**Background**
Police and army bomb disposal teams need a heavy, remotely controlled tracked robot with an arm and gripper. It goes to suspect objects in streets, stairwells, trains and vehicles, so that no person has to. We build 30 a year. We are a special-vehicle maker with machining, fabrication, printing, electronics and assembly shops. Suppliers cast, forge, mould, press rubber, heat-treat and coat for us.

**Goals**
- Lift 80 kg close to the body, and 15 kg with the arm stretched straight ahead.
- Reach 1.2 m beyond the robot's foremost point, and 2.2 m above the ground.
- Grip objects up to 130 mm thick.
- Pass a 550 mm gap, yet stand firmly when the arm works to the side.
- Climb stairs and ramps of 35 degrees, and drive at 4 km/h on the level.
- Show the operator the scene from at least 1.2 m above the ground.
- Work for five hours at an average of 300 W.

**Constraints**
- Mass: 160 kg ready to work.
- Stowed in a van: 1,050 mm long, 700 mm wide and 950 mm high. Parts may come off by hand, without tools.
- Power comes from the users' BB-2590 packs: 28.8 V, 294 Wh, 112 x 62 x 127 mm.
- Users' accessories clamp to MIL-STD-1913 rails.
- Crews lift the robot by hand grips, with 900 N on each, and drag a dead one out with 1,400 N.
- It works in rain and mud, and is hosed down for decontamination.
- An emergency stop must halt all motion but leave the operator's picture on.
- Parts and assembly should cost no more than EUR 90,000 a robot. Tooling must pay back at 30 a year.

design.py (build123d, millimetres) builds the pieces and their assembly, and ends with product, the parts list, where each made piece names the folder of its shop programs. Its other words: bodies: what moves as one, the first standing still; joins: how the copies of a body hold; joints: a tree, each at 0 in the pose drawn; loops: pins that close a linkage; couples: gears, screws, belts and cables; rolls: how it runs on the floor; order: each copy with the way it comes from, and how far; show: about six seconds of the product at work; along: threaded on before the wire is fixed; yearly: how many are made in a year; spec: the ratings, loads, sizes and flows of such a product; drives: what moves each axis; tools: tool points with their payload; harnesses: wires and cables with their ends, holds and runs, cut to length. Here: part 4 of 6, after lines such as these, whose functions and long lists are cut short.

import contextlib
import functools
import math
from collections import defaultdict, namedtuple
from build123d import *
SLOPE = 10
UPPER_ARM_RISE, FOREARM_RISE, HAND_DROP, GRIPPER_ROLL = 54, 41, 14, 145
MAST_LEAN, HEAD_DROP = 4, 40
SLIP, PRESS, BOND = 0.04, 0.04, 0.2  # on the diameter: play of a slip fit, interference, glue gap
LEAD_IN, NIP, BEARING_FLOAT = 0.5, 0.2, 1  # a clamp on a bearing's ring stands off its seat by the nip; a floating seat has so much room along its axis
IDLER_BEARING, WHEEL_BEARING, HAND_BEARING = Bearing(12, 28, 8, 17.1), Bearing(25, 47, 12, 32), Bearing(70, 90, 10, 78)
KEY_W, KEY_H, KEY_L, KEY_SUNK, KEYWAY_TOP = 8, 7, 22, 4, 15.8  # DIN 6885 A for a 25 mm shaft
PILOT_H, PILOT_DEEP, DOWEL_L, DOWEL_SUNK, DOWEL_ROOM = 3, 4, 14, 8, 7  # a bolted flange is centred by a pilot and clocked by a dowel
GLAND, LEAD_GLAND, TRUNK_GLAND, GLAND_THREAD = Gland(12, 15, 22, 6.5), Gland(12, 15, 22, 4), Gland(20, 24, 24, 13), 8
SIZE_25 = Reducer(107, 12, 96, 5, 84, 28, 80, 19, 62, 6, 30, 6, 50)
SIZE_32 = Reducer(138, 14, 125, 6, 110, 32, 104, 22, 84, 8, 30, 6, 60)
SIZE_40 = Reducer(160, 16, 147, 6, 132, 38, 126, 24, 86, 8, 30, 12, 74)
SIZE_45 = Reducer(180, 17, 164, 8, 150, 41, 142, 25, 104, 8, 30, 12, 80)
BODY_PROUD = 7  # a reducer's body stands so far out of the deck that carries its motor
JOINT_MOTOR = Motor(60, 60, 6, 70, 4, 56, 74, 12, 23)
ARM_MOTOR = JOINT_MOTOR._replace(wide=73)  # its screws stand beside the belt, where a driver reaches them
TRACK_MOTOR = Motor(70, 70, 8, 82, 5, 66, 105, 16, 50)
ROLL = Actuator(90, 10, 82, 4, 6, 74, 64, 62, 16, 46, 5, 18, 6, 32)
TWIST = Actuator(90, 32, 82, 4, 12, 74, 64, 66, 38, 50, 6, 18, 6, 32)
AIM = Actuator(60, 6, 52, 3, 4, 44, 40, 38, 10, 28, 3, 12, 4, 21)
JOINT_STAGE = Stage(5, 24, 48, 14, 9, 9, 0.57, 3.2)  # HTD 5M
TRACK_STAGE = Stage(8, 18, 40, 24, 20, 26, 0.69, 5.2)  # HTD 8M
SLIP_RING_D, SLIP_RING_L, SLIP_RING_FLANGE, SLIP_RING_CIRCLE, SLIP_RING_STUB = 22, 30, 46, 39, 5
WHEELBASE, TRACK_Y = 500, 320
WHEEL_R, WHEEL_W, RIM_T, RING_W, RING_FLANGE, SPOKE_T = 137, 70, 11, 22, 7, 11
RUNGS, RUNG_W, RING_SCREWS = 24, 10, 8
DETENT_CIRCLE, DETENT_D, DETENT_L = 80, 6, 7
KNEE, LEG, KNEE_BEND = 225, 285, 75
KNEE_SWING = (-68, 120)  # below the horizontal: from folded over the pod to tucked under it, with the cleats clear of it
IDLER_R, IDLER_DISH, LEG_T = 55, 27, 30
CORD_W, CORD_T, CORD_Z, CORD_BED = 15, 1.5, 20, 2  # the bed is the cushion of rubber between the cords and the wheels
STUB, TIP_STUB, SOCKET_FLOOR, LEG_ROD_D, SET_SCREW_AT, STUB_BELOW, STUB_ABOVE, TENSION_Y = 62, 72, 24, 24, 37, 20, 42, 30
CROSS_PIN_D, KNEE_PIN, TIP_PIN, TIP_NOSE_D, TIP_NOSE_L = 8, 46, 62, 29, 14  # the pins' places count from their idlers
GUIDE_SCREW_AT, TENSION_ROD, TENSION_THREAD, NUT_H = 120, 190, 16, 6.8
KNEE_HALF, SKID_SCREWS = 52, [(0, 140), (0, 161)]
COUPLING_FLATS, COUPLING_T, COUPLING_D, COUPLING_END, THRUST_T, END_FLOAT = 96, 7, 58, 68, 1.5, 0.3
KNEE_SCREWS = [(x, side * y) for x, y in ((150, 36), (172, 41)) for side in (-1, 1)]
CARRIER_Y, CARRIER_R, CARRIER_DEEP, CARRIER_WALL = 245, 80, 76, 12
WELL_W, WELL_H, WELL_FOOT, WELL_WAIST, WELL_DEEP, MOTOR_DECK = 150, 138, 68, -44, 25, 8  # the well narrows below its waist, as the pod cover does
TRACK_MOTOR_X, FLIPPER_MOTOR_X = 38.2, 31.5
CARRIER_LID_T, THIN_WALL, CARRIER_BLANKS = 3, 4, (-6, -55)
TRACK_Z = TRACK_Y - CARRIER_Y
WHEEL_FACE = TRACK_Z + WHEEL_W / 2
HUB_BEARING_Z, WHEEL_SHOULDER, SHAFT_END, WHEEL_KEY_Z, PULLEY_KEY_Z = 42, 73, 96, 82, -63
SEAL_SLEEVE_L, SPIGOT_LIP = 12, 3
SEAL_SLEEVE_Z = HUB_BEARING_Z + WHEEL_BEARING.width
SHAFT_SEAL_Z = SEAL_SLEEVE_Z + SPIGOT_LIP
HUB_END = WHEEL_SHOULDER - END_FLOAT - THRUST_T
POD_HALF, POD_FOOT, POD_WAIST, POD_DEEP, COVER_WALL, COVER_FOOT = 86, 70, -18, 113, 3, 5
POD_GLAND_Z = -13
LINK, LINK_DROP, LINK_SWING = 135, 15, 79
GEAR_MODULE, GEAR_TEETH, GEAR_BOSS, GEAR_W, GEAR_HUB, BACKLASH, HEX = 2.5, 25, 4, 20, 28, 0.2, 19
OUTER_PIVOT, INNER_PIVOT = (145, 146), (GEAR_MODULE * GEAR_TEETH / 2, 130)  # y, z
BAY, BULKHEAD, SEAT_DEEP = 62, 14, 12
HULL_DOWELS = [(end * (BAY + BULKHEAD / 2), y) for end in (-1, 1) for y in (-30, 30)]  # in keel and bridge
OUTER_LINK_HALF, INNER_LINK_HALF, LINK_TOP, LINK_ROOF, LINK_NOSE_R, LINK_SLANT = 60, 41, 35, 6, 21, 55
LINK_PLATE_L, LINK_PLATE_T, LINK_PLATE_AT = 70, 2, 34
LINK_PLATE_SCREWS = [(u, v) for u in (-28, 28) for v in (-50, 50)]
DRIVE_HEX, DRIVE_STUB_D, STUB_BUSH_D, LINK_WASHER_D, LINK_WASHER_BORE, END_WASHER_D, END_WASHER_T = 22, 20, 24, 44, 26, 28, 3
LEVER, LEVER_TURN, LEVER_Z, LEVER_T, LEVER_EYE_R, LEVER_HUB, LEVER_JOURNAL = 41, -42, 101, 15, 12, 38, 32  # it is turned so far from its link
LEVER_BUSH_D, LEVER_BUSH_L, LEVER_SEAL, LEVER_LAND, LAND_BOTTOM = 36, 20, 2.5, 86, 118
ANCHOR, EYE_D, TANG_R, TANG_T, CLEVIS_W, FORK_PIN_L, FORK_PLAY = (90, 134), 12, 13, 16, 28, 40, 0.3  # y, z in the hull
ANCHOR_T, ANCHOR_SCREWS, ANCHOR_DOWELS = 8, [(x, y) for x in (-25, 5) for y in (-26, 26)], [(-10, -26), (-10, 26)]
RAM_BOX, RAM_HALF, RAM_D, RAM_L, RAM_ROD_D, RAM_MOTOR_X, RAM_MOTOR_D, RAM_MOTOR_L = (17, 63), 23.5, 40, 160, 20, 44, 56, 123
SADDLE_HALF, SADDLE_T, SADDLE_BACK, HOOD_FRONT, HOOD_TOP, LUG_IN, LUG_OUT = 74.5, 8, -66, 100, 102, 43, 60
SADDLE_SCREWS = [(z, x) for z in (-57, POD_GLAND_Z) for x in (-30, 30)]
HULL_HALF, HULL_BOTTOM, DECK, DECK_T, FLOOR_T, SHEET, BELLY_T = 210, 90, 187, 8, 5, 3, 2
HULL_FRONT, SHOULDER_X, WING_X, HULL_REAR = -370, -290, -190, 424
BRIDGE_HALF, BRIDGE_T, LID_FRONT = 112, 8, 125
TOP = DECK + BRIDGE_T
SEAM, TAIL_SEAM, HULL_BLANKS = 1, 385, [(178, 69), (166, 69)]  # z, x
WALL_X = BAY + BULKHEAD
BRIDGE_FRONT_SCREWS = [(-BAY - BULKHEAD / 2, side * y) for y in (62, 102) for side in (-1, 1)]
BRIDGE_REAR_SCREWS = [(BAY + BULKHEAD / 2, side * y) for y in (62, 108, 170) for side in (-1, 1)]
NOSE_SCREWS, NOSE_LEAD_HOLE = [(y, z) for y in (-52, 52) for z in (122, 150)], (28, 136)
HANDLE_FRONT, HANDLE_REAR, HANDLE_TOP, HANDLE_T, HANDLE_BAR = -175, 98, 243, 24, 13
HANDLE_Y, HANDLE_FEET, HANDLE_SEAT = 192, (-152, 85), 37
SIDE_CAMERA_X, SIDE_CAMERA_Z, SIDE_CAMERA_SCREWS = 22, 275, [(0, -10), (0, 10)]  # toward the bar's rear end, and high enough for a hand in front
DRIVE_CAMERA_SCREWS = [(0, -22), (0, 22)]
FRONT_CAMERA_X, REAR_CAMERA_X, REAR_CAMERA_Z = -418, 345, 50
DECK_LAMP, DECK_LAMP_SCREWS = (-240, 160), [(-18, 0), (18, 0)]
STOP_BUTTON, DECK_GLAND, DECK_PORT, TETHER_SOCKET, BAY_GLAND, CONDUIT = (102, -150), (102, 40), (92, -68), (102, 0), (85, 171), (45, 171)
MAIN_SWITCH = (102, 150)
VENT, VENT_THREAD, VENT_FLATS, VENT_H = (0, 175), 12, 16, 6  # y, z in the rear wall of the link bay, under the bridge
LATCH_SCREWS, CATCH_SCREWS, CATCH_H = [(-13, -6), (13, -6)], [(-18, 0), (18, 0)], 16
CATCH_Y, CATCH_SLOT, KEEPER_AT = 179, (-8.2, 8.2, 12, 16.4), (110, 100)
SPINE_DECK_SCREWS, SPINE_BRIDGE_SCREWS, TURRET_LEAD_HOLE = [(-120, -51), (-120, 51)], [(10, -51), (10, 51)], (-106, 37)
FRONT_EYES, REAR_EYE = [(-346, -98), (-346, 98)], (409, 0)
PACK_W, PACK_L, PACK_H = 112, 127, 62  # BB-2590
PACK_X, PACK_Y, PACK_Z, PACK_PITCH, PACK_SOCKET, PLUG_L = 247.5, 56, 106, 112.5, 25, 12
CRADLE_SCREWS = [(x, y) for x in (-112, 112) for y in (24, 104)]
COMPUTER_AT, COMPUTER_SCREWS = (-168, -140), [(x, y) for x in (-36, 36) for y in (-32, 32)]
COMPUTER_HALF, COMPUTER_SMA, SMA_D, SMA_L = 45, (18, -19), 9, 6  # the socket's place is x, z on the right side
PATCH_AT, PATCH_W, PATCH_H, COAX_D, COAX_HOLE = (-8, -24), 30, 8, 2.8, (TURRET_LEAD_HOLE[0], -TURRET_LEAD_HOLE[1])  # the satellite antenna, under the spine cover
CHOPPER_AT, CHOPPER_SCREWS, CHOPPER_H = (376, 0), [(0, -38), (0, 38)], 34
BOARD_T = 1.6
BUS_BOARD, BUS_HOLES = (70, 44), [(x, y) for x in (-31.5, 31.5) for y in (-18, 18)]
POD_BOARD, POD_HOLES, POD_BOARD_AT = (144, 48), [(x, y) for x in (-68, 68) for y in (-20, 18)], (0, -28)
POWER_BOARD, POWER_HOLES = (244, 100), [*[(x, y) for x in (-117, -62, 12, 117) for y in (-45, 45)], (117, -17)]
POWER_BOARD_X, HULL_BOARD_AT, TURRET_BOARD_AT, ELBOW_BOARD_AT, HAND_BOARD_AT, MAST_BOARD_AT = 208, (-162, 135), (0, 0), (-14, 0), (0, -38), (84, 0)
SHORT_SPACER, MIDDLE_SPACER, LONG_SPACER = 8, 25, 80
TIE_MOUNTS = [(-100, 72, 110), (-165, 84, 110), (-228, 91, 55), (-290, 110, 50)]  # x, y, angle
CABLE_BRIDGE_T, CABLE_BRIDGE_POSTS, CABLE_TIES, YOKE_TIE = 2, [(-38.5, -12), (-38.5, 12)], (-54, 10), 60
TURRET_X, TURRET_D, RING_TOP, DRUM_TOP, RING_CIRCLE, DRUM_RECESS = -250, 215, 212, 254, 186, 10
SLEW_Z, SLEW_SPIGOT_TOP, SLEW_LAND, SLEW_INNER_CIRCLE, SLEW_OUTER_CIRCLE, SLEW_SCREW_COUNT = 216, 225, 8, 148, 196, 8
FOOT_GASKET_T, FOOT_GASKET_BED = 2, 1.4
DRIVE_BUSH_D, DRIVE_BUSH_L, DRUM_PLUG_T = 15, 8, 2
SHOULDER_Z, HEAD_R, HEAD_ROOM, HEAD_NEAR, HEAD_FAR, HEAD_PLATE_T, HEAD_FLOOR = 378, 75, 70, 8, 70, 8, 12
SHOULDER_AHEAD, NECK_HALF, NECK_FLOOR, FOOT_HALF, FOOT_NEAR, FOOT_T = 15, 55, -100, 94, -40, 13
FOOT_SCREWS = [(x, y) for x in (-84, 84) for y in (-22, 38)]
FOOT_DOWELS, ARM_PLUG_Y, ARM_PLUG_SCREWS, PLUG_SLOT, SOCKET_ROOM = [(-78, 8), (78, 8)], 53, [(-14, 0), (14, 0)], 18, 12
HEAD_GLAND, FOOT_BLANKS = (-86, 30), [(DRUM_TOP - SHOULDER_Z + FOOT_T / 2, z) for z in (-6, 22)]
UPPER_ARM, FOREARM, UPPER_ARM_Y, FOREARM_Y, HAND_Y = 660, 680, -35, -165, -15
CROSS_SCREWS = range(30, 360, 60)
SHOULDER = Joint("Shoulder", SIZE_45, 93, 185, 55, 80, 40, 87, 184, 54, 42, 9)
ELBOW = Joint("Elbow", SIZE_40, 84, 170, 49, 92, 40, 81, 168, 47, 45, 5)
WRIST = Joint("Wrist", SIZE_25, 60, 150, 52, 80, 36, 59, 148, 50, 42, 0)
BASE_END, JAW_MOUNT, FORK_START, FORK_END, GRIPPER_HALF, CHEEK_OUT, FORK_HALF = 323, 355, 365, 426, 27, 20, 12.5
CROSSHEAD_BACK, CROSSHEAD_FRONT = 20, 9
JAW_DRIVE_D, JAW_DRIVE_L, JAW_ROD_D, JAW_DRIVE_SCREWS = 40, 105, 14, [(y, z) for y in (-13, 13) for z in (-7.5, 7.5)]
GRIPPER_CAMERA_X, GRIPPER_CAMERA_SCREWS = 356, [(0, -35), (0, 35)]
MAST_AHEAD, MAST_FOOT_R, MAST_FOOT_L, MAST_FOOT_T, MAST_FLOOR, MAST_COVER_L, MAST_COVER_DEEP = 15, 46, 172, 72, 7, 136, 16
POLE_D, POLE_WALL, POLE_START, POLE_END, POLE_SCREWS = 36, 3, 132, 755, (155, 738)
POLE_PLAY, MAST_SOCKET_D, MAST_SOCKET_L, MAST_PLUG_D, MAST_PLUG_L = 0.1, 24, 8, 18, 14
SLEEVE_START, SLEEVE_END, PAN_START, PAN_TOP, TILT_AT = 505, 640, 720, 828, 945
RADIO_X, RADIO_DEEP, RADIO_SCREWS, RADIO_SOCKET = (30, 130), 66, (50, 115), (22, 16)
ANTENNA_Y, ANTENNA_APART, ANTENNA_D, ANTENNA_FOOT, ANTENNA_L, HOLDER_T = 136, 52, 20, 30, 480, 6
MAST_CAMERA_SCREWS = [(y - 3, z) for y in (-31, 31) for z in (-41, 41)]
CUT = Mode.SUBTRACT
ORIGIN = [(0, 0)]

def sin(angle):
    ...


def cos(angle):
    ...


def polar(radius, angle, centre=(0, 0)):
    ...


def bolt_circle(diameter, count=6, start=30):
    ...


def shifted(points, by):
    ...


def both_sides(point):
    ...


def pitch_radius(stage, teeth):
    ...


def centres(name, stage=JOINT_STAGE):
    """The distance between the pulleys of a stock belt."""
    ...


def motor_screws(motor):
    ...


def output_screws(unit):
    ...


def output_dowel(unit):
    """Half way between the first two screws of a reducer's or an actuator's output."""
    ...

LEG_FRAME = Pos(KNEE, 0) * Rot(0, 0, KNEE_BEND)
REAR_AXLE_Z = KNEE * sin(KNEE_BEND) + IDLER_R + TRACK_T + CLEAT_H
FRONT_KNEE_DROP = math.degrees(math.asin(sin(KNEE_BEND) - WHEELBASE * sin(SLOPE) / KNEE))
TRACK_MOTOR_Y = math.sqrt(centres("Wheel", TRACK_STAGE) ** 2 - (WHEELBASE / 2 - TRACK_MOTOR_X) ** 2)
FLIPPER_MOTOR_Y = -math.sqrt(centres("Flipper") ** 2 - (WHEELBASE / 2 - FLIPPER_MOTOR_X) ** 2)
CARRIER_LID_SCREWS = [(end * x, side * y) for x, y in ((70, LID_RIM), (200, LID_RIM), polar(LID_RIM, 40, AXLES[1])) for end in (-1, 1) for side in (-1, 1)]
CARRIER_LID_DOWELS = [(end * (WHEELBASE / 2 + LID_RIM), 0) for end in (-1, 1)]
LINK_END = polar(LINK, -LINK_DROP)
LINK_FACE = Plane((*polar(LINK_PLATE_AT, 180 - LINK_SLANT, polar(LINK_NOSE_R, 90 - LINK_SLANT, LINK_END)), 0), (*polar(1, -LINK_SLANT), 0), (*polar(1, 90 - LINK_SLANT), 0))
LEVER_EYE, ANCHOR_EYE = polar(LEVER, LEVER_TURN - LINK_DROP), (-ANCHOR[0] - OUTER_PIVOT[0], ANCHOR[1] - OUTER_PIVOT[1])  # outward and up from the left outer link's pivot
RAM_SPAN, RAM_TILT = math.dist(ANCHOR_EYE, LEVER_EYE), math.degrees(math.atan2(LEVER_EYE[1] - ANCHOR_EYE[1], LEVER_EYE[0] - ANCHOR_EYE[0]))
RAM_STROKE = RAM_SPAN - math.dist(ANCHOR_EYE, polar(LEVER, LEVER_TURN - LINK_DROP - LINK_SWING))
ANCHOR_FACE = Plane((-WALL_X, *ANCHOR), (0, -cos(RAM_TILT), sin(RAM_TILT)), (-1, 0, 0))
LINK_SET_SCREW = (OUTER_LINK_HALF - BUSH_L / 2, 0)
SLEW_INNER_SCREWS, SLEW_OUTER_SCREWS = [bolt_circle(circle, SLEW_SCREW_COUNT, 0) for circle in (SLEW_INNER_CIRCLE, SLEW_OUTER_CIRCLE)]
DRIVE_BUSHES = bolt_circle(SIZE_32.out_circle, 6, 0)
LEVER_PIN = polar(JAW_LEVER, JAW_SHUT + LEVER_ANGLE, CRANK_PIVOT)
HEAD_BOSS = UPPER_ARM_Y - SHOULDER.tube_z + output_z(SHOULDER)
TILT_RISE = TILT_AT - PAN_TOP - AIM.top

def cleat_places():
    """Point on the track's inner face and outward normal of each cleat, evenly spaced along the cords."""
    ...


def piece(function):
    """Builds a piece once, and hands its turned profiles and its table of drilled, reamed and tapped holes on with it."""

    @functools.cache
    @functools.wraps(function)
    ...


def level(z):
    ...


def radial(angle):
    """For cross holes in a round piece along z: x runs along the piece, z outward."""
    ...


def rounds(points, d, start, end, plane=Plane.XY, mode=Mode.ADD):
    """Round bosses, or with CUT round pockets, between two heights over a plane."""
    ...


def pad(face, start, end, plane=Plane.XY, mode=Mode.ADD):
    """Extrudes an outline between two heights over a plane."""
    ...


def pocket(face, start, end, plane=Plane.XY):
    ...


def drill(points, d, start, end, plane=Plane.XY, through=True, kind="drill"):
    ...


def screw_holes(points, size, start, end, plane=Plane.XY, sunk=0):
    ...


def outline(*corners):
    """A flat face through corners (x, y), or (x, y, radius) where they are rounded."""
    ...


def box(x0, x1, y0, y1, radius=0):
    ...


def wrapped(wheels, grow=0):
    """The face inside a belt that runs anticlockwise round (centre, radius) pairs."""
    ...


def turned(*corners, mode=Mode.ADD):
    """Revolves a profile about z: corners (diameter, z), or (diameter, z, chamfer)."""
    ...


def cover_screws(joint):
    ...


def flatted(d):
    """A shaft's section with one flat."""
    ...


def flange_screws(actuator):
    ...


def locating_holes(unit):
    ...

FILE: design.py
@piece
def make_width_actuator():
    """x from its rear eye toward the rod; the motor stands square to it, along z."""
    with BuildPart() as case:
        pad(outline((-TANG_R, -TANG_R, TANG_R), (RAM_BOX[0], -TANG_R), (RAM_BOX[0], TANG_R), (-TANG_R, TANG_R, TANG_R)), -TANG_T / 2, TANG_T / 2)
        pad(box(-RAM_HALF, RAM_HALF, -RAM_HALF, RAM_HALF, 5), *RAM_BOX, Plane.YZ)
        rounds(ORIGIN, RAM_D, RAM_BOX[1], RAM_L, Plane.YZ)
        rounds([(RAM_MOTOR_X, 0)], RAM_MOTOR_D, RAM_HALF, RAM_MOTOR_L)
        rounds(ORIGIN, RAM_ROD_D + 0.1, RAM_BOX[1], RAM_L, Plane.YZ, CUT)
        drill(ORIGIN, EYE_D + SLIP, TANG_T / 2, -TANG_T / 2)
    return case.part


@piece
def make_width_actuator_rod():
    """Run out, about the eye of its clevis."""
    r, throat, neck = EYE_D - 1, -34, -43
    with BuildPart() as rod:
        pad(outline((neck, -r), (r, -r, r), (r, r, r), (neck, r)), -CLEVIS_W / 2, CLEVIS_W / 2)
        pocket(box(throat, r, -r, r), -LEVER_T / 2 - FORK_PLAY, LEVER_T / 2 + FORK_PLAY)
        rounds(ORIGIN, RAM_ROD_D, RAM_BOX[1] + math.ceil(RAM_STROKE) - RAM_SPAN, neck, Plane.YZ)
        drill(ORIGIN, EYE_D + SLIP, CLEVIS_W / 2, -CLEVIS_W / 2)
    return rod.part


@piece
def make_pulley(stage, teeth, bore):
    """From z = 0 down. The small ones have flanges; the wheel shaft's has a keyway, the others a flat. Retaining compound keeps them on."""
    tip = pitch_radius(stage, teeth) - stage.cord
    with BuildPart() as pulley:
        with BuildSketch():
            Circle(tip)
            with PolarLocations(tip - stage.groove / 6, teeth):
                Circle(stage.groove / 2, mode=CUT)
        extrude(amount=-stage.width)
        if teeth == stage.small:
            for z in (-1, -stage.width):
                rounds(ORIGIN, 2 * tip + 4, z, z + 1)
        if bore == WHEEL_BEARING.bore:
            rounds(ORIGIN, 31, -stage.width - 1, 0)
            drill(ORIGIN, bore + SLIP, 0, -stage.width - 1)
            pocket(box(0, KEYWAY_TOP, -KEY_W / 2, KEY_W / 2), -stage.width - 1, 0)
        else:
            pocket(flatted(bore + SLIP), -stage.width, 0)
    return pulley.part


@piece
def make_belt(name, stage=JOINT_STAGE):
    """The back of a toothed belt, from the large pulley along x."""
    wheels = [((x, 0), pitch_radius(stage, teeth) - stage.cord) for x, teeth in ((0, stage.large), (centres(name, stage), stage.small))]
    with BuildPart() as belt:
        with BuildSketch(level(-stage.width / 2)):
            add(wrapped(wheels, stage.pitch / 3))
            add(wrapped(wheels), mode=CUT)
        extrude(amount=stage.belt / 2, both=True)
    return belt.part


@piece
def make_actuator_case(actuator):
    with BuildPart() as case:
        turned((actuator.bore + 4.1, -actuator.deep), (actuator.body - SLIP, -actuator.deep, 1), (actuator.body - SLIP, 0), (actuator.flange - SLIP, 0), (actuator.flange - SLIP, actuator.thick),
               (actuator.output + 0.1, actuator.thick), (actuator.output + 0.1, 0.9), (actuator.bore + 4.1, 0.9))
        screw_holes(flange_screws(actuator), actuator.screw, actuator.thick, 0)
    return case.part


@piece
def make_actuator_output(actuator):
    with BuildPart() as output:
        turned((actuator.bore, -actuator.deep), (actuator.bore + 4, -actuator.deep), (actuator.bore + 4, 1), (actuator.output, 1), (actuator.output, actuator.top, LEAD_IN), (actuator.bore, actuator.top))
        rounds(output_screws(actuator), actuator.out_screw, 2, actuator.top, mode=CUT)
        locating_holes(actuator)
    return output.part


@piece
def make_jaw_drive():
    with BuildPart() as case:
        turned((0, -JAW_DRIVE_L), (JAW_DRIVE_D, -JAW_DRIVE_L, 2), (JAW_DRIVE_D, 0, LEAD_IN), (JAW_ROD_D + 0.1, 0), (JAW_ROD_D + 0.1, -46), (0, -46))
        rounds(JAW_DRIVE_SCREWS, 4, -8, 0, mode=CUT)
    return case.part


JAW_ROD_END = LEVER_PIN[0] - CROSSHEAD_BACK - JAW_MOUNT


@piece
def make_jaw_rod():
    with BuildPart() as rod:
        turned((0, -45), (JAW_ROD_D, -45), (JAW_ROD_D, JAW_ROD_END), (6, JAW_ROD_END), (6, JAW_ROD_END - 14), (0, JAW_ROD_END - 14))
    return rod.part


@piece
def make_slip_ring():
    with BuildPart() as case:
        turned((8.1, -SLIP_RING_L), (SLIP_RING_D, -SLIP_RING_L, 1), (SLIP_RING_D, 0), (SLIP_RING_FLANGE, 0), (SLIP_RING_FLANGE, 3), (0, 3), (0, -4), (14.1, -4), (14.1, 3 - SLIP_RING_L), (8.1, 3 - SLIP_RING_L))
        screw_holes(bolt_circle(SLIP_RING_CIRCLE, 3), 3, 3, 0)
    return case.part


@piece
def make_slip_ring_rotor():
    with BuildPart() as rotor:
        rounds(ORIGIN, 8, -SLIP_RING_L - SLIP_RING_STUB, -4.1)
        rounds(ORIGIN, 14, 3.1 - SLIP_RING_L, -4.1)
    return rotor.part


def connector_half(high):
    pad(box(-18, 18, -7, 7, 5), 0, 3)
    pad(box(-10.5, 10.5, -7, 7, 2), 0, high)
    screw_holes(ARM_PLUG_SCREWS, 3, 3, 0)


@piece
def make_arm_plug():
    with BuildPart() as plug:
        connector_half(DRUM_RECESS - 1)
        pad(box(-8.5, 8.5, -5, 5, 2), 0, DRUM_RECESS + 7)
        chamfer(plug.edges().group_by(Axis.Z)[-1], 1)
    return plug.part


@piece
def make_arm_socket():
    with BuildPart() as socket:
        connector_half(SOCKET_ROOM)
        pocket(box(-8.6, 8.6, -5.1, 5.1, 2), 4, SOCKET_ROOM)
    return socket.part


@piece
def make_mast_socket():
    """Hangs from z = 0; a flat keys it to its plug."""
    with BuildPart() as socket:
        turned((0, -MAST_SOCKET_L), (MAST_SOCKET_D - 0.1, -MAST_SOCKET_L, LEAD_IN), (MAST_SOCKET_D - 0.1, 0), (0, 0))
        pocket(flatted(MAST_PLUG_D + 0.3), 1.5 - MAST_SOCKET_L, 0)
    return socket.part


@piece
def make_mast_plug():
    with BuildPart() as plug:
        pad(flatted(MAST_PLUG_D), 2 - MAST_SOCKET_L, 0)
        chamfer(plug.edges().group_by(Axis.Z)[0], 1)
        rounds(ORIGIN, POLE_D - 2 * POLE_WALL - BOND, 0, MAST_PLUG_L)
    return plug.part


@piece
def make_chopper():
    """Stands on z = 0, with its resistor on the hull's floor."""
    with BuildPart() as chopper:
        pad(box(-20, 20, -46, 46, 4), 0, CHOPPER_H)
        with BuildSketch():
            with Locations((20, 0)):
                with GridLocations(0, 8, 1, 9):
                    Rectangle(16, 4)
        extrude(amount=CHOPPER_H, mode=CUT)
        rounds(CHOPPER_SCREWS, 4, 0, 10, mode=CUT)
    return chopper.part


def lens_face(window, lenses, x):
    """A sunk window on the face at x, with a bezel for each (y, z, diameter)."""
    pocket(window, x - 4, x, Plane.YZ)
    for y, z, d in lenses:
        rounds([(y, z)], d, x - 4, x - 1, Plane.YZ)
        rounds([(y, z)], d - 4, x - 2.5, x - 1, Plane.YZ, CUT)


@piece
def make_drive_camera():
    """Hangs from z = 0 and looks along x."""
    with BuildPart() as camera:
        pad(box(-58, 58, -62, 0, 6), -30, 30, Plane.YZ)
        chamfer(camera.edges().group_by(Axis.X)[-1], 3)
        lens_face(box(-40, 40, -53, -9, 5), [(0, -38, 16)] + [(side * y, z, 17) for side in (-1, 1) for y, z in ((15, -21), (26, -41))], 30)
        for side in (-1, 1):
            pocket(box(side * 46, side * 50, -52, -10, 1.5), 28.5, 30, Plane.YZ)
        rounds(DRIVE_CAMERA_SCREWS, 5, -12, 0, mode=CUT)
    return camera.part


@piece
def make_side_camera():
    """Stands on z = 0 and looks along x."""
    with BuildPart() as camera:
        pad(box(-38, 38, 2, 52, 6), -85, 26, Plane.YZ)
        for start, end in ((-87, -68), (-50, -36), (-18, 28)):
            pad(box(-40, 40, 0, 54, 7), start, end, Plane.YZ)
        lens_face(box(-33, 33, 8, 46, 4), [(-12, 26, 26), (20, 35, 12), (20, 19, 12)], 28)
        rounds(SIDE_CAMERA_SCREWS, 5, 0, 11, mode=CUT)
    return camera.part


@piece
def make_gripper_camera():
    with BuildPart() as camera:
        pad(box(-28, 28, 0, 52, 7), -10, 48, Plane.YZ)
        pad(box(-8, 8, -41, 41, 3), 0, 4)
        lens_face(box(-23, 23, 8, 46, 4), [(0, 20, 20), (-12, 38, 11), (12, 38, 11)], 48)
        screw_holes(GRIPPER_CAMERA_SCREWS, 4, 4, 0)
    return camera.part


@piece
def make_mast_camera():
    """Looks along x; its bezel lies on x = 0."""
    with BuildPart() as camera:
        pad(box(-24.5, 30.5, -36.5, 36.5, 4), -32, 0, Plane.YZ)
        pad(box(-33, 39, -46, 46, 5), 0, 3, Plane.YZ)
        lens_face(box(-23, 29, -35, 35, 5), [(3, -13, 38), (-9, 21, 21), (15, 21, 21)], 3)
        screw_holes([(-y, z) for y, z in MAST_CAMERA_SCREWS], 3, 3, 0, Plane.YZ)
    return camera.part


@piece
def make_deck_lamp():
    with BuildPart() as lamp:
        pad(box(-27, 27, 0, 32, 4), -30, 30, Plane.YZ)
        lens_face(box(-23, 23, 5, 27, 3), [(-11, 16, 18), (11, 16, 18)], 30)
        rounds(DECK_LAMP_SCREWS, 4, 0, 10, mode=CUT)
    return lamp.part


@piece
def make_computer():
    """Hangs from z = 0, with its hot side on the deck."""
    with BuildPart() as computer:
        pad(box(-COMPUTER_HALF, COMPUTER_HALF, -COMPUTER_HALF, COMPUTER_HALF, 5), -40, 0)
        with BuildSketch(level(-40)):
            with GridLocations(8, 0, 9, 1):
                Rectangle(4, 90)
        extrude(amount=5, mode=CUT)
        rounds(COMPUTER_SCREWS, 4, -10, 0, mode=CUT)
        rounds([COMPUTER_SMA], SMA_D, -COMPUTER_HALF, -COMPUTER_HALF - SMA_L, Plane.XZ)
    return computer.part


@piece
def make_satellite_antenna():
    with BuildPart() as antenna:
        pad(box(-PATCH_W / 2, PATCH_W / 2, -PATCH_W / 2, PATCH_W / 2, 3), 0, PATCH_H)
    return antenna.part


@piece
def make_radio():
    """x up the mast, z to the rear from the mast's foot."""
    with BuildPart() as radio:
        pad(box(*RADIO_X, -32, 32, 5), 0, RADIO_DEEP)
        for z in range(12, RADIO_DEEP - 8, 8):
            for side in (-1, 1):
                pocket(box(RADIO_X[0] + 10, RADIO_X[1] - 10, side * 28, side * 32), z, z + 4)
        rounds([(side * RADIO_SOCKET[1], RADIO_SOCKET[0]) for side in (-1, 1)], 9, RADIO_X[0] - 6, RADIO_X[0], Plane.YZ)
        screw_holes([(x, 0) for x in RADIO_SCREWS], 5, RADIO_DEEP, 0)
    return radio.part

@piece
def make_antenna():
    with BuildPart() as antenna:
        turned((0, -6), (9, -6), (9, 0), (ANTENNA_D, 0), (ANTENNA_D, ANTENNA_L, 2), (0, ANTENNA_L))
    return antenna.part


@piece
def make_battery():
    """Lies on z = 0, its socket on y = 0."""
    with BuildPart() as pack:
        pad(box(-PACK_W / 2, PACK_W / 2, 0, PACK_H, 4), -PACK_L, 0, Plane.XZ)
        rounds([(PACK_SOCKET, PACK_H / 2 + 5)], 16, -8, 0, Plane.XZ, CUT)
    return pack.part


@piece
def make_battery_plug():
    with BuildPart() as plug:
        turned((0, -7.5), (16 + PRESS, -7.5, LEAD_IN), (16 + PRESS, 0), (26, 0), (26, PLUG_L, 2), (0, PLUG_L))
    return plug.part


# ================================================================ putting it together
PLACES, BODIES, SCREWS = defaultdict(list), defaultdict(list), {}
JOINS, JOINTS, LOOPS, COUPLES, DRIVES, ORDER = [], [], [], [], [], []
_benches = [ORDER]
UP, DOWN, AHEAD, BACK = (0, 0, 1), (0, 0, -1), (1, 0, 0), (-1, 0, 0)
OVER, ALONG_X, ALONG_Y = Rot(180, 0, 0), Plane.YZ.location, Plane.ZX.location


def point(at, *xyz):
    return [round(v, 4) for v in (at * Pos(*xyz)).position]


def direction(at, way=UP):
    return [round(v, 7) for v in (at * Pos(*way)).position - at.position]


def spot(xy, z=0):
    return Pos(xy[0], xy[1], z)


def lift(z):
    return Pos(0, 0, z)


def spin(angle):
    return Rot(0, 0, angle)


def copy(name, at, body):
    PLACES[name].append(at)
    BODIES[body].append(f"{name}-{len(PLACES[name])}")
    return BODIES[body][-1]


def step(copies, at, way=UP, travel=40):
    _benches[-1].append({"put": copies, "from": direction(at, way), "travel": travel} if _benches[-1] else {"put": copies})


def by_way_of(at, *moves):
    """The last step takes several straight moves, counted from its place outward."""
    _benches[-1][-1] = {"put": _benches[-1][-1]["put"], "path": [direction(at, move) for move in moves]}


def put(name, at, body, way=UP, travel=40, **joined):
    """Places a copy, which comes from the given way in its own frame; press=, glue= and so on name what it is joined to."""
    new = copy(name, at, body)
    step([new], at, way, travel)
    JOINS.extend([new, other, how] for how, other in joined.items())
    return new


def put_unit(parts, at, way=UP, travel=80):
    """The parts of one bought unit: (piece, body), or (piece, body, its own place)."""
    copies = [copy(name, own[0] if own else at, body) for name, body, *own in parts]
    step(copies, at, way, travel)
    return copies


def wind(name, at, body):
    # Belts and tracks are endless, and are slipped sideways over their wheels while slack
    _benches[-1].append({"put": [copy(name, at, body)], "in_place": "wound"})
    return BODIES[body][-1]


@contextlib.contextmanager
def aside(group, at, way=UP, travel=60):
    """What is put within is built on the bench, and then fitted as one."""
    _benches.append([])
    yield
    steps = _benches.pop()
    _benches[-1].append({"group": group, "steps": steps})
    step(["@" + group], at, way, travel)


def screws(size, length, at, points, z, body, under=False, head="Cap", reach=2):
    """Screws whose heads bear on z, from above or from under it."""
    name = f"{head} screw M{size}x{length}"
    SCREWS[name] = {"Cap": "ISO4762", "Button": "ISO7380", "Set": "ISO4026"}[head] + f" M{size}x{length}"
    step([copy(name, at * spot(p, z) * Rot(180 * under, 0, 0), body) for p in points], at, DOWN if under else UP, length + reach)


def blanking_screw(at, body):
    put("Blanking screw", at, body, UP, 10)


def tapping_screws(at, points, z, body):
    step([copy("Tapping screw", at * spot(p, z), body) for p in points], at, UP, 15)


def cross_screws(size, length, at, z, d, body, angles=CROSS_SCREWS):
    for angle in angles:
        screws(size, length, at * radial(angle).location, [(z, 0)], d / 2, body, head="Button")


def bearing(name, at, housing, fixed, turning, way=UP, travel=30):
    outer, inner = put_unit([(f"{name} bearing outer", fixed), (f"{name} bearing inner", turning)], at, way, travel)
    JOINS.append([outer, housing, "press"])
    return inner


def shaft_bearing(name, at, shaft, fixed, turning, way, travel):
    """Tight on its shaft, and a sliding fit in its housing."""
    outer, inner = put_unit([(f"{name} bearing outer", fixed), (f"{name} bearing inner", turning)], at, way, travel)
    JOINS.append([inner, shaft, "press"])
    return outer


def dowels(at, points, z, body, holder, way=UP, how="press"):
    """Pressed in; in a bought unit they slide in with retaining compound, which spares its bearing."""
    for p in points:
        put("Dowel", at * spot(p, z), body, way, DOWEL_L + 2, **{how: holder})


def board(name, holes, at, spacer, body, thick=BOARD_T):
    step([copy(f"Spacer {spacer}", at * spot(p), body) for p in holes], at, UP, 10)
    put(name, at * lift(spacer), body)
    screws(3, 6, at, holes, spacer + thick, body)


def hinge(name, on, moves, at, limits=None):
    JOINTS.append({"name": name, "type": "hinge", "on": on, "moves": moves, "at": point(at, 0, 0, 0), "axis": direction(at), **({"range": list(limits)} if limits else {})})


def close_loop(first, second, at, **more):
    LOOPS.append({"between": [first, second], "at": point(at, 0, 0, 0), "axis": direction(at), **more})


def drive(joint, by, rated, peak, speed):
    DRIVES.append({"joint": joint, "by": by, "rated": rated, "peak": peak, "speed": speed, "brake": True})


# A joint motor gives 0.48 N m at 4,200 rpm; planetary gear, 2:1 belt and reducer pass 65% of it. The drive keeps to the reducer's own limits:
# rated is its permissible average torque, which at a quarter of the catalogue's input speed leaves it its catalogue life, and peak its repeated peak torque.
Gearing = namedtuple("Gearing", "name ratio planetary rated peak")
REDUCERS = {SIZE_25: Gearing("Reducer 25", 100, 4, 140, 204), SIZE_32: Gearing("Reducer 32", 160, 4, 250, 484),
            SIZE_40: Gearing("Reducer 40", 160, 6, 586, 841), SIZE_45: Gearing("Reducer 45", 160, 8, 790, 1147)}


def geared_joint(joint, belt, reducer, seat, fixed, moving, limits, output=None, toward=0, motor_turn=0, sunk=False, dowelled=True):
    """A strain wave unit on its seat, and the motor that turns it by a toothed belt."""
    name, ratio, planetary, rated, peak = REDUCERS[reducer]
    kind, frame = (belt + " motor", ARM_MOTOR) if sunk else ("Joint motor", JOINT_MOTOR)
    deck = seat * lift(BODY_PROUD - reducer.deep)
    motor = deck * spot(polar(centres(belt), toward)) * spin(motor_turn)
    fast, rotor = joint + " input", joint + " motor"
    _, flange, shaft = put_unit([(name + " case", fixed), (name + " output", moving, output or seat), (name + " input", fast)], seat, UP, 130)
    screws(reducer.screw, 30 if reducer.thick > 15 else 25, seat, bolt_circle(reducer.circle, reducer.count), reducer.thick, fixed)
    if dowelled:
        dowels(output or seat, output_dowel(reducer), reducer.top - DOWEL_SUNK, moving, flange, how="glue")
    by = put_unit([(kind, fixed), (kind + " shaft", rotor)], motor, DOWN if sunk else UP)
    screws(4, 16 if sunk else 14, motor, motor_screws(frame), 0 if sunk else frame.thick, fixed, sunk)
    large = put("Pulley 48-5M", deck * lift(-JOINT_STAGE.start), fast, DOWN, glue=shaft)
    small = put("Pulley 24-5M", motor * lift(-JOINT_STAGE.start), rotor, DOWN, glue=by[1])
    band = wind(belt + " belt", deck * lift(-JOINT_STAGE.start) * spin(toward), fixed)
    if sunk:
        board("Cable bridge", CABLE_BRIDGE_POSTS, motor * OVER, MIDDLE_SPACER, fixed, CABLE_BRIDGE_T)
    hinge(joint, fixed, moving, seat, limits)
    hinge(fast, fixed, fast, deck)
    hinge(rotor, fixed, rotor, motor)
    COUPLES.append({"follows": fast, "drive": joint, "ratio": -ratio, "between": [shaft, flange], "unit": True})
    COUPLES.append({"follows": rotor, "drive": fast, "between": [small, large], "belt": band})
    drive(joint, by, rated, peak, 6 * 4200 // (2 * planetary * ratio))
    MOTORS[joint] = by[0], motor


ACTUATORS = {TWIST: ("Forearm actuator", 140, 229, 60), ROLL: ("Roll actuator", 52, 120, 90), AIM: ("Aim actuator", 5, 11, 60)}


def hollow_actuator(joint, actuator, seat, fixed, moving, limits, output=None, case_moves=False):
    name, *ratings = ACTUATORS[actuator]
    case, flange = (moving, fixed) if case_moves else (fixed, moving)
    by = put_unit([(name, case), (name + " output", flange, output or seat)], seat)
    if actuator is not AIM:
        dowels(output or seat, output_dowel(actuator), actuator.top - DOWEL_SUNK, flange, by[1], how="glue")
    hinge(joint, fixed, moving, seat, limits)
    drive(joint, by[::-1] if case_moves else by, *ratings)
    MOTORS[joint] = by[0], seat


def arm_frame(xz, y, angle, side):
    """x at an angle over the deck's rearward line; z to the right (1) or to the left (-1)."""
    return HULL * Plane((xz[0], y, xz[1]), (cos(angle), 0, sin(angle)), (0, side, 0)).location


MOTORS = {}
HULL = lift(REAR_AXLE_Z - WHEELBASE / 2 * sin(SLOPE)) * Rot(0, -SLOPE, 0)
SIDES = {"left": HULL, "right": HULL * spin(180)}
CARRIERS = {side: at * Pos(0, -CARRIER_Y, 0) * Plane.XZ.location for side, at in SIDES.items()}
OUTER_LINKS, INNER_LINKS = [{side: at * Plane((0, -y, z), (0, -1, 0), (-1, 0, 0)).location for side, at in SIDES.items()} for y, z in (OUTER_PIVOT, INNER_PIVOT)]
WIDTH_SHAFT = OUTER_LINKS["left"] * spin(-LINK_DROP)
TURRET = HULL * Pos(TURRET_X, 0, 0)
SHOULDER_XZ = (TURRET_X - SHOULDER_AHEAD, SHOULDER_Z)
ELBOW_XZ = polar(UPPER_ARM, UPPER_ARM_RISE, SHOULDER_XZ)
WRIST_XZ = polar(FOREARM, 180 - FOREARM_RISE, ELBOW_XZ)
TURRET_HEAD = arm_frame(SHOULDER_XZ, 0, 180, 1)
SHOULDER_DECK = arm_frame(SHOULDER_XZ, UPPER_ARM_Y - SHOULDER.tube_z, UPPER_ARM_RISE, 1)
ELBOW_DECK = arm_frame(ELBOW_XZ, UPPER_ARM_Y + ELBOW.tube_z, UPPER_ARM_RISE + 180, -1)
ROOT = arm_frame(ELBOW_XZ, FOREARM_Y, 180 - FOREARM_RISE, -1)
WRIST_DECK = arm_frame(WRIST_XZ, FOREARM_Y - WRIST.tube_z, -FOREARM_RISE, 1)
HAND = arm_frame(WRIST_XZ, HAND_Y, 180 + HAND_DROP, 1)
GRIPPER = HAND * Rot(GRIPPER_ROLL, 0, 0)
MAST = arm_frame((SHOULDER_XZ[0] - MAST_AHEAD, SHOULDER_Z), HEAD_FAR + HEAD_PLATE_T + ROLL.top, 90 - MAST_LEAN, 1)
POLE = MAST * lift(MAST_FOOT_T / 2) * ALONG_X
RADIO = POLE * radial(0).location * lift(MAST_FOOT_R)
YOKE = POLE * lift(PAN_TOP + AIM.top)
CAMERA_HEAD = YOKE * lift(TILT_RISE) * Rot(0, -HEAD_DROP, 0)


def fit_gear_bushes(wall, start, way):
    for side in (-1, 1):
        put("Gear bush", HULL * ALONG_X * Pos(side * INNER_PIVOT[0], INNER_PIVOT[1], start), "hull", way, press=wall)


def fit_width_drive(wall):
    """Anchor, actuator and lever are pinned together on the bench, and go in as one through the open belly."""
    anchor, eye, link = HULL * ANCHOR_FACE.location, OUTER_LINKS["left"] * spot(LEVER_EYE, LEVER_Z), "left outer link"
    ram = anchor * lift(LEVER_Z - WALL_X)
    put("Lever seal", WIDTH_SHAFT * lift(BAY + LEVER_BUSH_L + LEVER_SEAL / 2), "hull", DOWN)
    put("Lever bush", WIDTH_SHAFT * lift(BAY), "hull", DOWN, press=wall)
    dowels(anchor, ANCHOR_DOWELS, -DOWEL_SUNK, "hull", wall)
    with aside("width drive", HULL):
        fork = put("Width anchor", anchor, "hull")
        by = put_unit([("Width actuator", "width actuator"), ("Width actuator rod", "width rod", ram * Pos(RAM_SPAN, 0, 0))], ram, AHEAD)
        put("Anchor pin", anchor * lift(1), "hull", UP, FORK_PIN_L + 2, press=fork)
        lever = put("Width lever", WIDTH_SHAFT, link, (0, 1, 0))
        put("Lever pin", eye * lift(-CLEVIS_W / 2), link, press=lever)
        put("Lever washer", WIDTH_SHAFT * lift(LEVER_LAND), link, DOWN)
    by_way_of(HULL, (-28, 0, 0), (0, 0, -100))
    screws(8, 20, anchor, ANCHOR_SCREWS, ANCHOR_T, "hull")
    by_way_of(HULL, (-60, 0, 0), (0, 0, -100))
    hinge("width actuator", "hull", "width actuator", ram, (-2.5, 0.5))
    JOINTS.append({"name": "width rod", "type": "slide", "on": "width actuator", "moves": "width rod", "at": point(ram, RAM_L, 0, 0), "axis": direction(ram, BACK), "range": [0, math.ceil(RAM_STROKE)]})
    close_loop("width rod", link, eye)
    drive("width", by, 280, 375, 24)  # 0.48 N m through 20:1 and a 5 mm lead at 75% give 9 kN, 12 at peak; the lever's arm is 31 mm at the least and 41 at the most
    MOTORS["width"] = by[0], ram


def build_front_hull():
    ceiling = DECK - DECK_T
    fit_gear_bushes(put("Front hull", HULL, "hull"), -BAY - SEAT_DEEP, UP)
    put("Turret ring", TURRET, "hull")
    screws(8, 20, TURRET, bolt_circle(RING_CIRCLE), ceiling, "hull", True)
    geared_joint("turret", "Turret", SIZE_32, TURRET * lift(RING_TOP), "hull", "turret", (-180, 180), TURRET * lift(RING_TOP) * spin(30), dowelled=False)
    put("Lead grommet", HULL * spot(TURRET_LEAD_HOLE, DECK), "hull", press="Front hull-1")
    put("Coax grommet", HULL * spot(COAX_HOLE, DECK), "hull", press="Front hull-1")
    for x, y, angle in TIE_MOUNTS:
        put("Tie mount", HULL * Pos(x, y, ceiling) * spin(angle) * OVER, "hull", UP, 90, glue="Front hull-1")
    fit_width_drive("Front hull-1")
    board("Hull board", BUS_HOLES, HULL * spot(HULL_BOARD_AT, ceiling) * OVER, SHORT_SPACER, "hull")
    for lamp in both_sides(DECK_LAMP):
        put("Deck lamp", HULL * spot(lamp, DECK) * spin(180), "hull")
        screws(4, 16, HULL, shifted(DECK_LAMP_SCREWS, lamp), ceiling, "hull", True)
    put("Lead gland", HULL * ALONG_X * spot(NOSE_LEAD_HOLE, HULL_FRONT + GLAND_THREAD), "hull", UP, 10)
    by_way_of(HULL, (20, 0, 0), (0, 0, -80))
    put("Nose", HULL, "hull", BACK)
    screws(5, 16, HULL * ALONG_X, NOSE_SCREWS, HULL_FRONT - 7, "hull", True)


def link_bushes(link, at, eyes, half, body):
    for eye in eyes:
        for flip in (0, 180):
            put("Link bush", at * spot(eye) * Rot(flip, 0, 0) * lift(half), body, press=link)


def corner_name(side, end):
    return f"{'rear' if (end > 0) == (side == 'left') else 'front'} {side}"


def knee_drop(side, end):
    return KNEE_BEND + SLOPE if corner_name(side, end).startswith("rear") else FRONT_KNEE_DROP - SLOPE


def corner_frames(side, end):
    """A corner's axle, flipper and wheel; end is the carrier's +x or -x. The wheel's rungs stand between the track's lugs."""
    rear = corner_name(side, end).startswith("rear")
    knee = 90 - end * (90 + knee_drop(side, end))
    lugs = [normal for place, normal in cleat_places() if math.hypot(*place) < WHEEL_R + 0.01]
    rung, pitch = knee + end * lugs[len(lugs) // 2] + 180 / RUNGS, 360 / RUNGS
    axle = CARRIERS[side] * Pos(end * WHEELBASE / 2, 0, 0)
    return axle, axle * spin(knee), axle * spin(rung + pitch * round(((48 if rear else 36) - rung) / pitch))


def fit_corner_drives(side, end):
    corner, carrier = corner_name(side, end), side + " carrier"
    axle, flipper, wheel = corner_frames(side, end)
    toward = math.degrees(math.atan2(FLIPPER_MOTOR_Y, end * (FLIPPER_MOTOR_X - WHEELBASE / 2)))
    swing = sorted(round(end * (knee_drop(side, end) - limit)) for limit in KNEE_SWING)
    geared_joint(corner + " flipper", "Flipper", SIZE_32, axle, carrier, corner + " flipper", swing, flipper, toward, 90 - 90 * end)
    track, rotor, belt_z = corner + " track", corner + " track motor", -WELL_DEEP - TRACK_STAGE.start
    motor = CARRIERS[side] * Pos(end * TRACK_MOTOR_X, TRACK_MOTOR_Y, -WELL_DEEP)
    by = put_unit([("Track motor", carrier), ("Track motor shaft", rotor)], motor)
    screws(5, 16, motor, motor_screws(TRACK_MOTOR), TRACK_MOTOR.thick, carrier)
    small = put("Pulley 18-8M", motor * lift(-TRACK_STAGE.start), rotor, DOWN, glue=by[1])
    with aside(corner + " shaft", axle, DOWN, 180):
        shaft = put("Wheel shaft", wheel, track)
        put("Key", wheel * radial(0).location * Pos(PULLEY_KEY_Z, 0, WHEEL_BEARING.bore / 2 - KEY_SUNK), track, press=shaft)
        large = put("Pulley 40-8M", wheel * lift(belt_z), track, DOWN, glue=shaft)
        shaft_bearing("Wheel", axle * lift(-CARRIER_DEEP - WHEEL_BEARING.width), shaft, carrier, track, DOWN, 20)
    band = wind("Wheel belt", axle * lift(belt_z) * spin(math.degrees(math.atan2(TRACK_MOTOR_Y, end * (TRACK_MOTOR_X - WHEELBASE / 2)))), carrier)
    hinge(track, carrier, track, axle)
    hinge(rotor, carrier, rotor, motor)
    COUPLES.append({"follows": rotor, "drive": track, "between": [small, large], "belt": band})
    drive(track, by, 56, 110, 568)  # 1.1 N m through 25:1 and 40:18 at 92%; 5 km/h at 5,300 rpm, on the level
    MOTORS[track] = by[0], motor


def build_side(side):
    """A carrier with its drives, pinned to its two links."""
    at, carrier, inner, outer = CARRIERS[side], side + " carrier", side + " inner link", side + " outer link"
    case = put("Carrier", at, carrier)
    for end in (-1, 1):
        fit_corner_drives(side, end)
    dowels(at, CARRIER_LID_DOWELS, -CARRIER_DEEP - CARRIER_LID_T, carrier, case, DOWN)
    put("Carrier lid", at * lift(-CARRIER_DEEP), carrier, DOWN)
    screws(4, 10, at, CARRIER_LID_SCREWS, -CARRIER_DEEP - CARRIER_LID_T, carrier, True)
    board("Pod board", POD_HOLES, at * spot(POD_BOARD_AT, -WELL_DEEP), LONG_SPACER, carrier)
    saddle = put("Saddle", at, carrier, (0, 1, 0))
    screws(8, 20, at * ALONG_Y, SADDLE_SCREWS, CARRIER_R + SADDLE_T, carrier)
    put("Trunk gland", at * ALONG_Y * Pos(POD_GLAND_Z, 0, CARRIER_R + SADDLE_T), carrier)
    for angle in (0, 180):
        for z in CARRIER_BLANKS:
            blanking_screw(at * radial(angle).location * Pos(z, 0, WHEELBASE / 2 + CARRIER_R), carrier)
    outer_at, inner_at = OUTER_LINKS[side], INNER_LINKS[side] * spin(-LINK_DROP)
    with aside(side + " gears", at, (0, 1, 0)):
        link_bushes(put("Inner link", inner_at, inner), inner_at, [(LINK, 0)], INNER_LINK_HALF, inner)
        put("Width shaft", inner_at * OVER, inner, UP, 150)
        screws(6, 10, inner_at * ALONG_Y, ORIGIN, HEX / 2 + 10, inner, head="Set")
        for flip in (0, 180):
            put("Width gear", inner_at * Rot(flip, 0, 180 * (side == "left")) * lift(INNER_LINK_HALF), inner, UP, 70)
    put("Short pin", inner_at * Pos(LINK, 0, 0), carrier, UP, 125, press=saddle)
    with aside(outer, at, (0, 1, 0), 80):
        if side == "left":
            link_bushes(put("Driven link", outer_at, outer), outer_at, [LINK_END], OUTER_LINK_HALF, outer)
            put("Width drive shaft", WIDTH_SHAFT, outer, UP, 140)
            screws(6, 10, WIDTH_SHAFT * radial(-90).location, [LINK_SET_SCREW], DRIVE_HEX / 2 + 10, outer, head="Set")
            for flip in (0, 180):
                put("Link washer", WIDTH_SHAFT * Rot(flip, 0, 0) * lift(OUTER_LINK_HALF), outer, UP, 50)
        else:
            link_bushes(put("Outer link", outer_at, outer), outer_at, [(0, 0), LINK_END], OUTER_LINK_HALF, outer)
        put("Link plate", outer_at * LINK_FACE.location, outer)
        screws(4, 8, outer_at * LINK_FACE.location, LINK_PLATE_SCREWS, LINK_PLATE_T, outer, head="Button")
    put("Long pin", outer_at * spot(LINK_END), carrier, UP, 160, press=saddle)
    swing = (0, LINK_SWING)
    hinge("width" if side == "left" else "right width", "hull", inner, inner_at * OVER, swing)
    hinge(carrier, inner, carrier, inner_at * Pos(LINK, 0, 0), swing)
    hinge(outer, "hull", outer, outer_at * OVER, swing)
    close_loop(outer, carrier, outer_at * spot(LINK_END))


def build_hull():
    build_front_hull()
    put("Long pin", HULL * ALONG_X * spot(OUTER_PIVOT) * OVER, "hull", DOWN, press="Front hull-1")
    put("Conduit", HULL * ALONG_X * spot(CONDUIT), "hull", glue="Front hull-1")
    for side in SIDES:
        with aside(side + " side", HULL, AHEAD, 120):
            build_side(side)
    COUPLES.append({"follows": "right width", "drive": "width", "ratio": 1, "between": ["Width gear-3", "Width gear-2"]})
    put("End washer", WIDTH_SHAFT * lift(LEVER_Z + LEVER_T / 2), "left outer link", UP, 10)
    by_way_of(HULL, (-15, 0, 0), (0, 40, 0), (0, 0, -120))
    screws(8, 16, WIDTH_SHAFT, ORIGIN, LEVER_Z + LEVER_T / 2 + END_WASHER_T, "left outer link")
    put("Computer", HULL * spot(COMPUTER_AT, DECK - DECK_T), "hull")
    by_way_of(HULL, (0, 0, -45), (0, 40, 0), (0, 0, -90))
    screws(4, 16, HULL, shifted(COMPUTER_SCREWS, COMPUTER_AT), DECK, "hull", head="Button")
    floor = HULL_BOTTOM + FLOOR_T
    with aside("rear hull", HULL, AHEAD):
        fit_gear_bushes(put("Rear hull", HULL, "hull"), BAY, DOWN)
        put("Stub bush", WIDTH_SHAFT * lift(-BAY - SEAT_DEEP), "hull", press="Rear hull-1")
        put("Lead grommet", HULL * Pos(REAR_CAMERA_X, 0, floor), "hull", press="Rear hull-1")
        put("Vent", HULL * ALONG_X * spot(VENT, BAY) * OVER, "hull")
        for side in (-1, 1):
            put("Trunk gland", HULL * ALONG_X * Pos(side * BAY_GLAND[0], BAY_GLAND[1], BAY) * OVER, "hull")
            for z, x in HULL_BLANKS:
                blanking_screw(HULL * Pos(x, side * (HULL_HALF - SEAM), z) * Rot(-90 * side, 0, 0), "hull")
        camera = HULL * Pos(REAR_CAMERA_X, 0, REAR_CAMERA_Z)
        put("Camera hanger", camera, "hull", DOWN)
        put("Drive camera", camera, "hull", DOWN)
        screws(5, 55, camera, DRIVE_CAMERA_SCREWS, floor - REAR_CAMERA_Z, "hull")
        put("Towing eye", HULL * spot(REAR_EYE, HULL_BOTTOM) * OVER, "hull", UP, 15)
        put("Nut M8", HULL * spot(REAR_EYE, floor), "hull")
        put("Braking chopper", HULL * spot(CHOPPER_AT, floor), "hull", UP, 100)
        screws(4, 12, HULL, shifted(CHOPPER_SCREWS, CHOPPER_AT), HULL_BOTTOM, "hull", True)
        board("Power board", POWER_HOLES, HULL * Pos(POWER_BOARD_X, 0, floor), SHORT_SPACER, "hull")
        for turn in (0, 180):
            cradle = HULL * Pos(PACK_X, 0, floor) * spin(turn) * Pos(0, PACK_Y, 0)
            put("Battery cradle", cradle, "hull", UP, 100)
            screws(4, 10, cradle, CRADLE_SCREWS, 5, "hull")
    JOINS.append(["Conduit-1", "Rear hull-1", "glue"])  # sealant
    with aside("bridge", HULL):
        dowels(HULL, HULL_DOWELS, TOP - DOWEL_L, "hull", put("Bridge", HULL * lift(DECK), "hull"))
        for side in (-1, 1):
            put("Handle", HULL * Pos(0, side * HANDLE_Y, 0) * Plane.XZ.location, "hull", (0, 1, 0))
            screws(8, 45, HULL, [(HANDLE_FEET[1], side * HANDLE_Y)], TOP + HANDLE_SEAT, "hull")
            mount = HULL * Pos(SIDE_CAMERA_X, side * HANDLE_Y, SIDE_CAMERA_Z) * spin(90 * side)
            put("Camera saddle", mount, "hull")
            put("Side camera", mount, "hull")
            screws(5, 55, mount, SIDE_CAMERA_SCREWS, HANDLE_TOP - HANDLE_BAR - SIDE_CAMERA_Z, "hull", True)
            put("Gland", HULL * Pos(DECK_GLAND[0], side * DECK_GLAND[1], TOP), "hull")
            keeper = HULL * Pos(KEEPER_AT[0], side * KEEPER_AT[1], TOP) * spin(-90)
            put("Lid catch", keeper, "hull")
            screws(4, 16, keeper, CATCH_SCREWS, -BRIDGE_T, "hull", True, "Button")
        for x, y in (STOP_BUTTON, MAIN_SWITCH):
            put("Tie mount", HULL * Pos(x - 8, y - math.copysign(32, y), DECK) * spin(90) * OVER, "hull", glue="Bridge-1")
        put("Accessory socket", HULL * spot(TETHER_SOCKET, TOP), "hull")
        put("Port cap", HULL * spot(DECK_PORT, TOP), "hull")
        put("Satellite antenna", HULL * spot(PATCH_AT, TOP), "hull", glue="Bridge-1")
        for name, place in (("Stop button", STOP_BUTTON), ("Main switch", MAIN_SWITCH)):
            put(name, HULL * spot(place, TOP), "hull")
            put(name + " nut", HULL * spot(place, DECK) * OVER, "hull")
    screws(6, 20, HULL, BRIDGE_FRONT_SCREWS + BRIDGE_REAR_SCREWS, TOP, "hull")
    screws(8, 45, HULL, both_sides((HANDLE_FEET[0], HANDLE_Y)), DECK + HANDLE_SEAT, "hull")


def fit_idlers(name, block, at, flipper):
    """Twin idlers on a live axle in two bearings."""
    axle = put("Idler axle", at, name)
    for flip in (0, 180):
        half = at * Rot(flip, 0, 0)
        JOINS.append([bearing("Idler", half * lift(LEG_T / 2 - IDLER_BEARING.width), block, flipper, name), axle, "press"])
        idler = put("Idler", half, name)
        put("Idler washer", half * lift(IDLER_DISH), name)
        screws(6, 16, half, ORIGIN, IDLER_DISH + 1.6, name, head="Button")
    hinge(name, flipper, name, at)
    return idler

def build_flipper(side, end):
    corner = corner_name(side, end)
    flipper, track = corner + " flipper", corner + " track"
    axle, hub_at, wheel_at = corner_frames(side, end)
    middle = hub_at * lift(TRACK_Z) * Rot(90 - 90 * end, 0, 0)
    leg = middle * LEG_FRAME
    tip = leg * Pos(LEG, 0, 0) * Rot(0, 180, 0)
    with aside(corner + " spigot", axle, UP, 100):
        spigot = put("Flipper spigot", hub_at, flipper)  # bedded on flange sealant, all round its pilot
        bearing("Wheel", axle * lift(HUB_BEARING_Z), spigot, flipper, track, DOWN, 50)
        put("Circlip", hub_at * lift(HUB_BEARING_Z), flipper, DOWN)
        put("Shaft seal", axle * lift(SHAFT_SEAL_Z), flipper, press=spigot)
    screws(8, 20, hub_at, bolt_circle(SIZE_32.out_circle), SIZE_32.top + COUPLING_T, flipper)
    with aside(corner + " sleeve", axle, UP, 50):
        put("Seal sleeve", axle * lift(SEAL_SLEEVE_Z), track)
        put("Sleeve O-ring", axle * lift(SEAL_SLEEVE_Z + SEAL_SLEEVE_L / 2), track)  # NBR, greased
    shaft = next(name for name in BODIES[track] if name.startswith("Wheel shaft"))
    put("Key", wheel_at * radial(0).location * Pos(WHEEL_KEY_Z, 0, WHEEL_BEARING.bore / 2 - KEY_SUNK), track, UP, 10, press=shaft)
    with aside(flipper, axle, UP, 100):
        knee = put("Flipper knee", middle, flipper)
        put("Leg rod", leg * ALONG_X, flipper)
        with aside(corner + " tip", leg, AHEAD, 215):
            block = put("Tip block", tip, flipper)
            put("Tension rod", leg * ALONG_X * Pos(TENSION_Y, 0, LEG - TIP_STUB + TENSION_THREAD), flipper, DOWN, glue=block)  # stud locker
            put("Track guide", leg, flipper, BACK, 215)
            for nuts in (1, 0):
                put("Nut M8", leg * ALONG_X * Pos(TENSION_Y, 0, STUB + nuts * NUT_H), flipper, DOWN)
        screws(4, 12, leg, [(GUIDE_SCREW_AT, 0)], 15, flipper)
        for owner, at, pin in ((knee, leg, KNEE_PIN), (block, tip, TIP_PIN)):
            put("Cross pin", at * Pos(pin, 0, -LEG_T / 2), flipper, press=owner)
        screws(6, 8, leg * ALONG_Y, [(0, SET_SCREW_AT)], -STUB_BELOW + SLIP / 2, flipper, True, "Set")
        put("Knee skid", middle, flipper, (0, -1, 0))
        screws(4, 14, middle * ALONG_Y, SKID_SCREWS, -KNEE_HALF - THIN_WALL, flipper, True)
        idlers = {name: fit_idlers(name, owner, at, flipper) for name, owner, at in ((corner + " knee idler", knee, leg), (corner + " tip idler", block, tip))}
        put("Flipper hub", hub_at, flipper, DOWN)
        screws(8, 30, hub_at, KNEE_SCREWS, SIZE_32.top, flipper, True)
    put("Thrust washer", axle * lift(HUB_END), flipper)
    put("Wheel stud", axle * lift(SHAFT_END + 12), track, glue=shaft)  # stud locker
    with aside(corner + " wheel", axle, UP, 90):
        wheel = put("Drive wheel", wheel_at, track)
        put("Wheel ring", wheel_at * lift(WHEEL_FACE - WHEEL_W), track, DOWN)
        screws(4, 14, wheel_at, bolt_circle(2 * WHEEL_R - RIM_T, RING_SCREWS, 0), WHEEL_FACE - WHEEL_W + RING_W - RING_FLANGE + 1, track, True)
        put("Cap detent", wheel_at * Pos(DETENT_CIRCLE / 2, 0, WHEEL_FACE), track, glue=wheel)
    put("Wheel cap", wheel_at * lift(WHEEL_FACE), track)
    band = wind("Track", middle, flipper)
    JOINS.extend([band, wind(ply, middle * lift(z), flipper), "overmould"] for ply in ("Track cord", "Track cushion") for z in (-CORD_Z, CORD_Z))  # they go on inside the track
    COUPLES.extend({"follows": name, "drive": track, "between": [idler, wheel], "belt": band} for name, idler in idlers.items())


def slip_ring(at, case, rotor):
    """The rotor is carried along by its own leads."""
    put_unit([("Slip ring", case), ("Slip ring rotor", rotor)], at, UP, 40)
    screws(3, 10, at, bolt_circle(SLIP_RING_CIRCLE, 3), 3, case)


def fit_cover(joint, deck, body):
    put(joint.name + " cover", deck, body, DOWN)
    screws(4, 12, deck, cover_screws(joint), -COVER_FOOT, body, True)


def build_turret():
    put("Slew housing", TURRET, "turret")
    put_unit([("Slewing bearing outer", "turret"), ("Slewing bearing inner", "hull")], TURRET * lift(SLEW_Z), UP, 40)
    put("Slew clamp", TURRET, "hull")
    screws(5, 12, TURRET, SLEW_INNER_SCREWS, SLEW_SPIGOT_TOP + 3, "hull")
    drum = put("Turret drum", TURRET, "turret")
    screws(5, 30, TURRET, SLEW_OUTER_SCREWS, DRUM_TOP - 6, "turret")
    step([copy("Drive bush", TURRET * spot(p, RING_TOP + SIZE_32.top), "turret") for p in DRIVE_BUSHES], TURRET, UP, 25)
    screws(8, 20, TURRET, DRIVE_BUSHES, RING_TOP + SIZE_32.top + DRIVE_BUSH_L, "turret")
    for place in DRIVE_BUSHES:
        put("Drum plug", TURRET * spot(place, DRUM_TOP - FOOT_GASKET_BED), "turret", UP, 10, press=drum)
    slip_ring(TURRET * lift(DRUM_TOP - DRUM_RECESS), "turret", "hull")
    plug = TURRET * Pos(0, ARM_PLUG_Y, DRUM_TOP - DRUM_RECESS)
    socket = plug * lift(DRUM_RECESS + SOCKET_ROOM) * OVER
    put("Arm plug", plug, "turret")
    screws(3, 10, plug, ARM_PLUG_SCREWS, 3, "turret")
    for dowel in FOOT_DOWELS:
        put("Cross pin", TURRET * spot(dowel, DRUM_TOP - 16), "turret", press=drum)
    put("Foot gasket", TURRET * lift(DRUM_TOP - FOOT_GASKET_BED), "turret", glue=drum)
    with aside("turret head", TURRET):
        head = put("Turret head", TURRET_HEAD, "turret")
        put("Arm socket", socket, "turret")
        screws(3, 10, socket, ARM_PLUG_SCREWS, 3, "turret")
    put("Grommet", TURRET_HEAD * lift(HEAD_BOSS + HEAD_FLOOR), "turret", press=head)
    screws(8, 25, TURRET, FOOT_SCREWS, DRUM_TOP + FOOT_T, "turret")
    put("Gland", TURRET_HEAD * ALONG_X * spot(HEAD_GLAND, NECK_HALF - SHOULDER_AHEAD), "turret")
    for place in FOOT_BLANKS:
        blanking_screw(TURRET_HEAD * ALONG_X * spot(place, FOOT_HALF - SHOULDER_AHEAD), "turret")
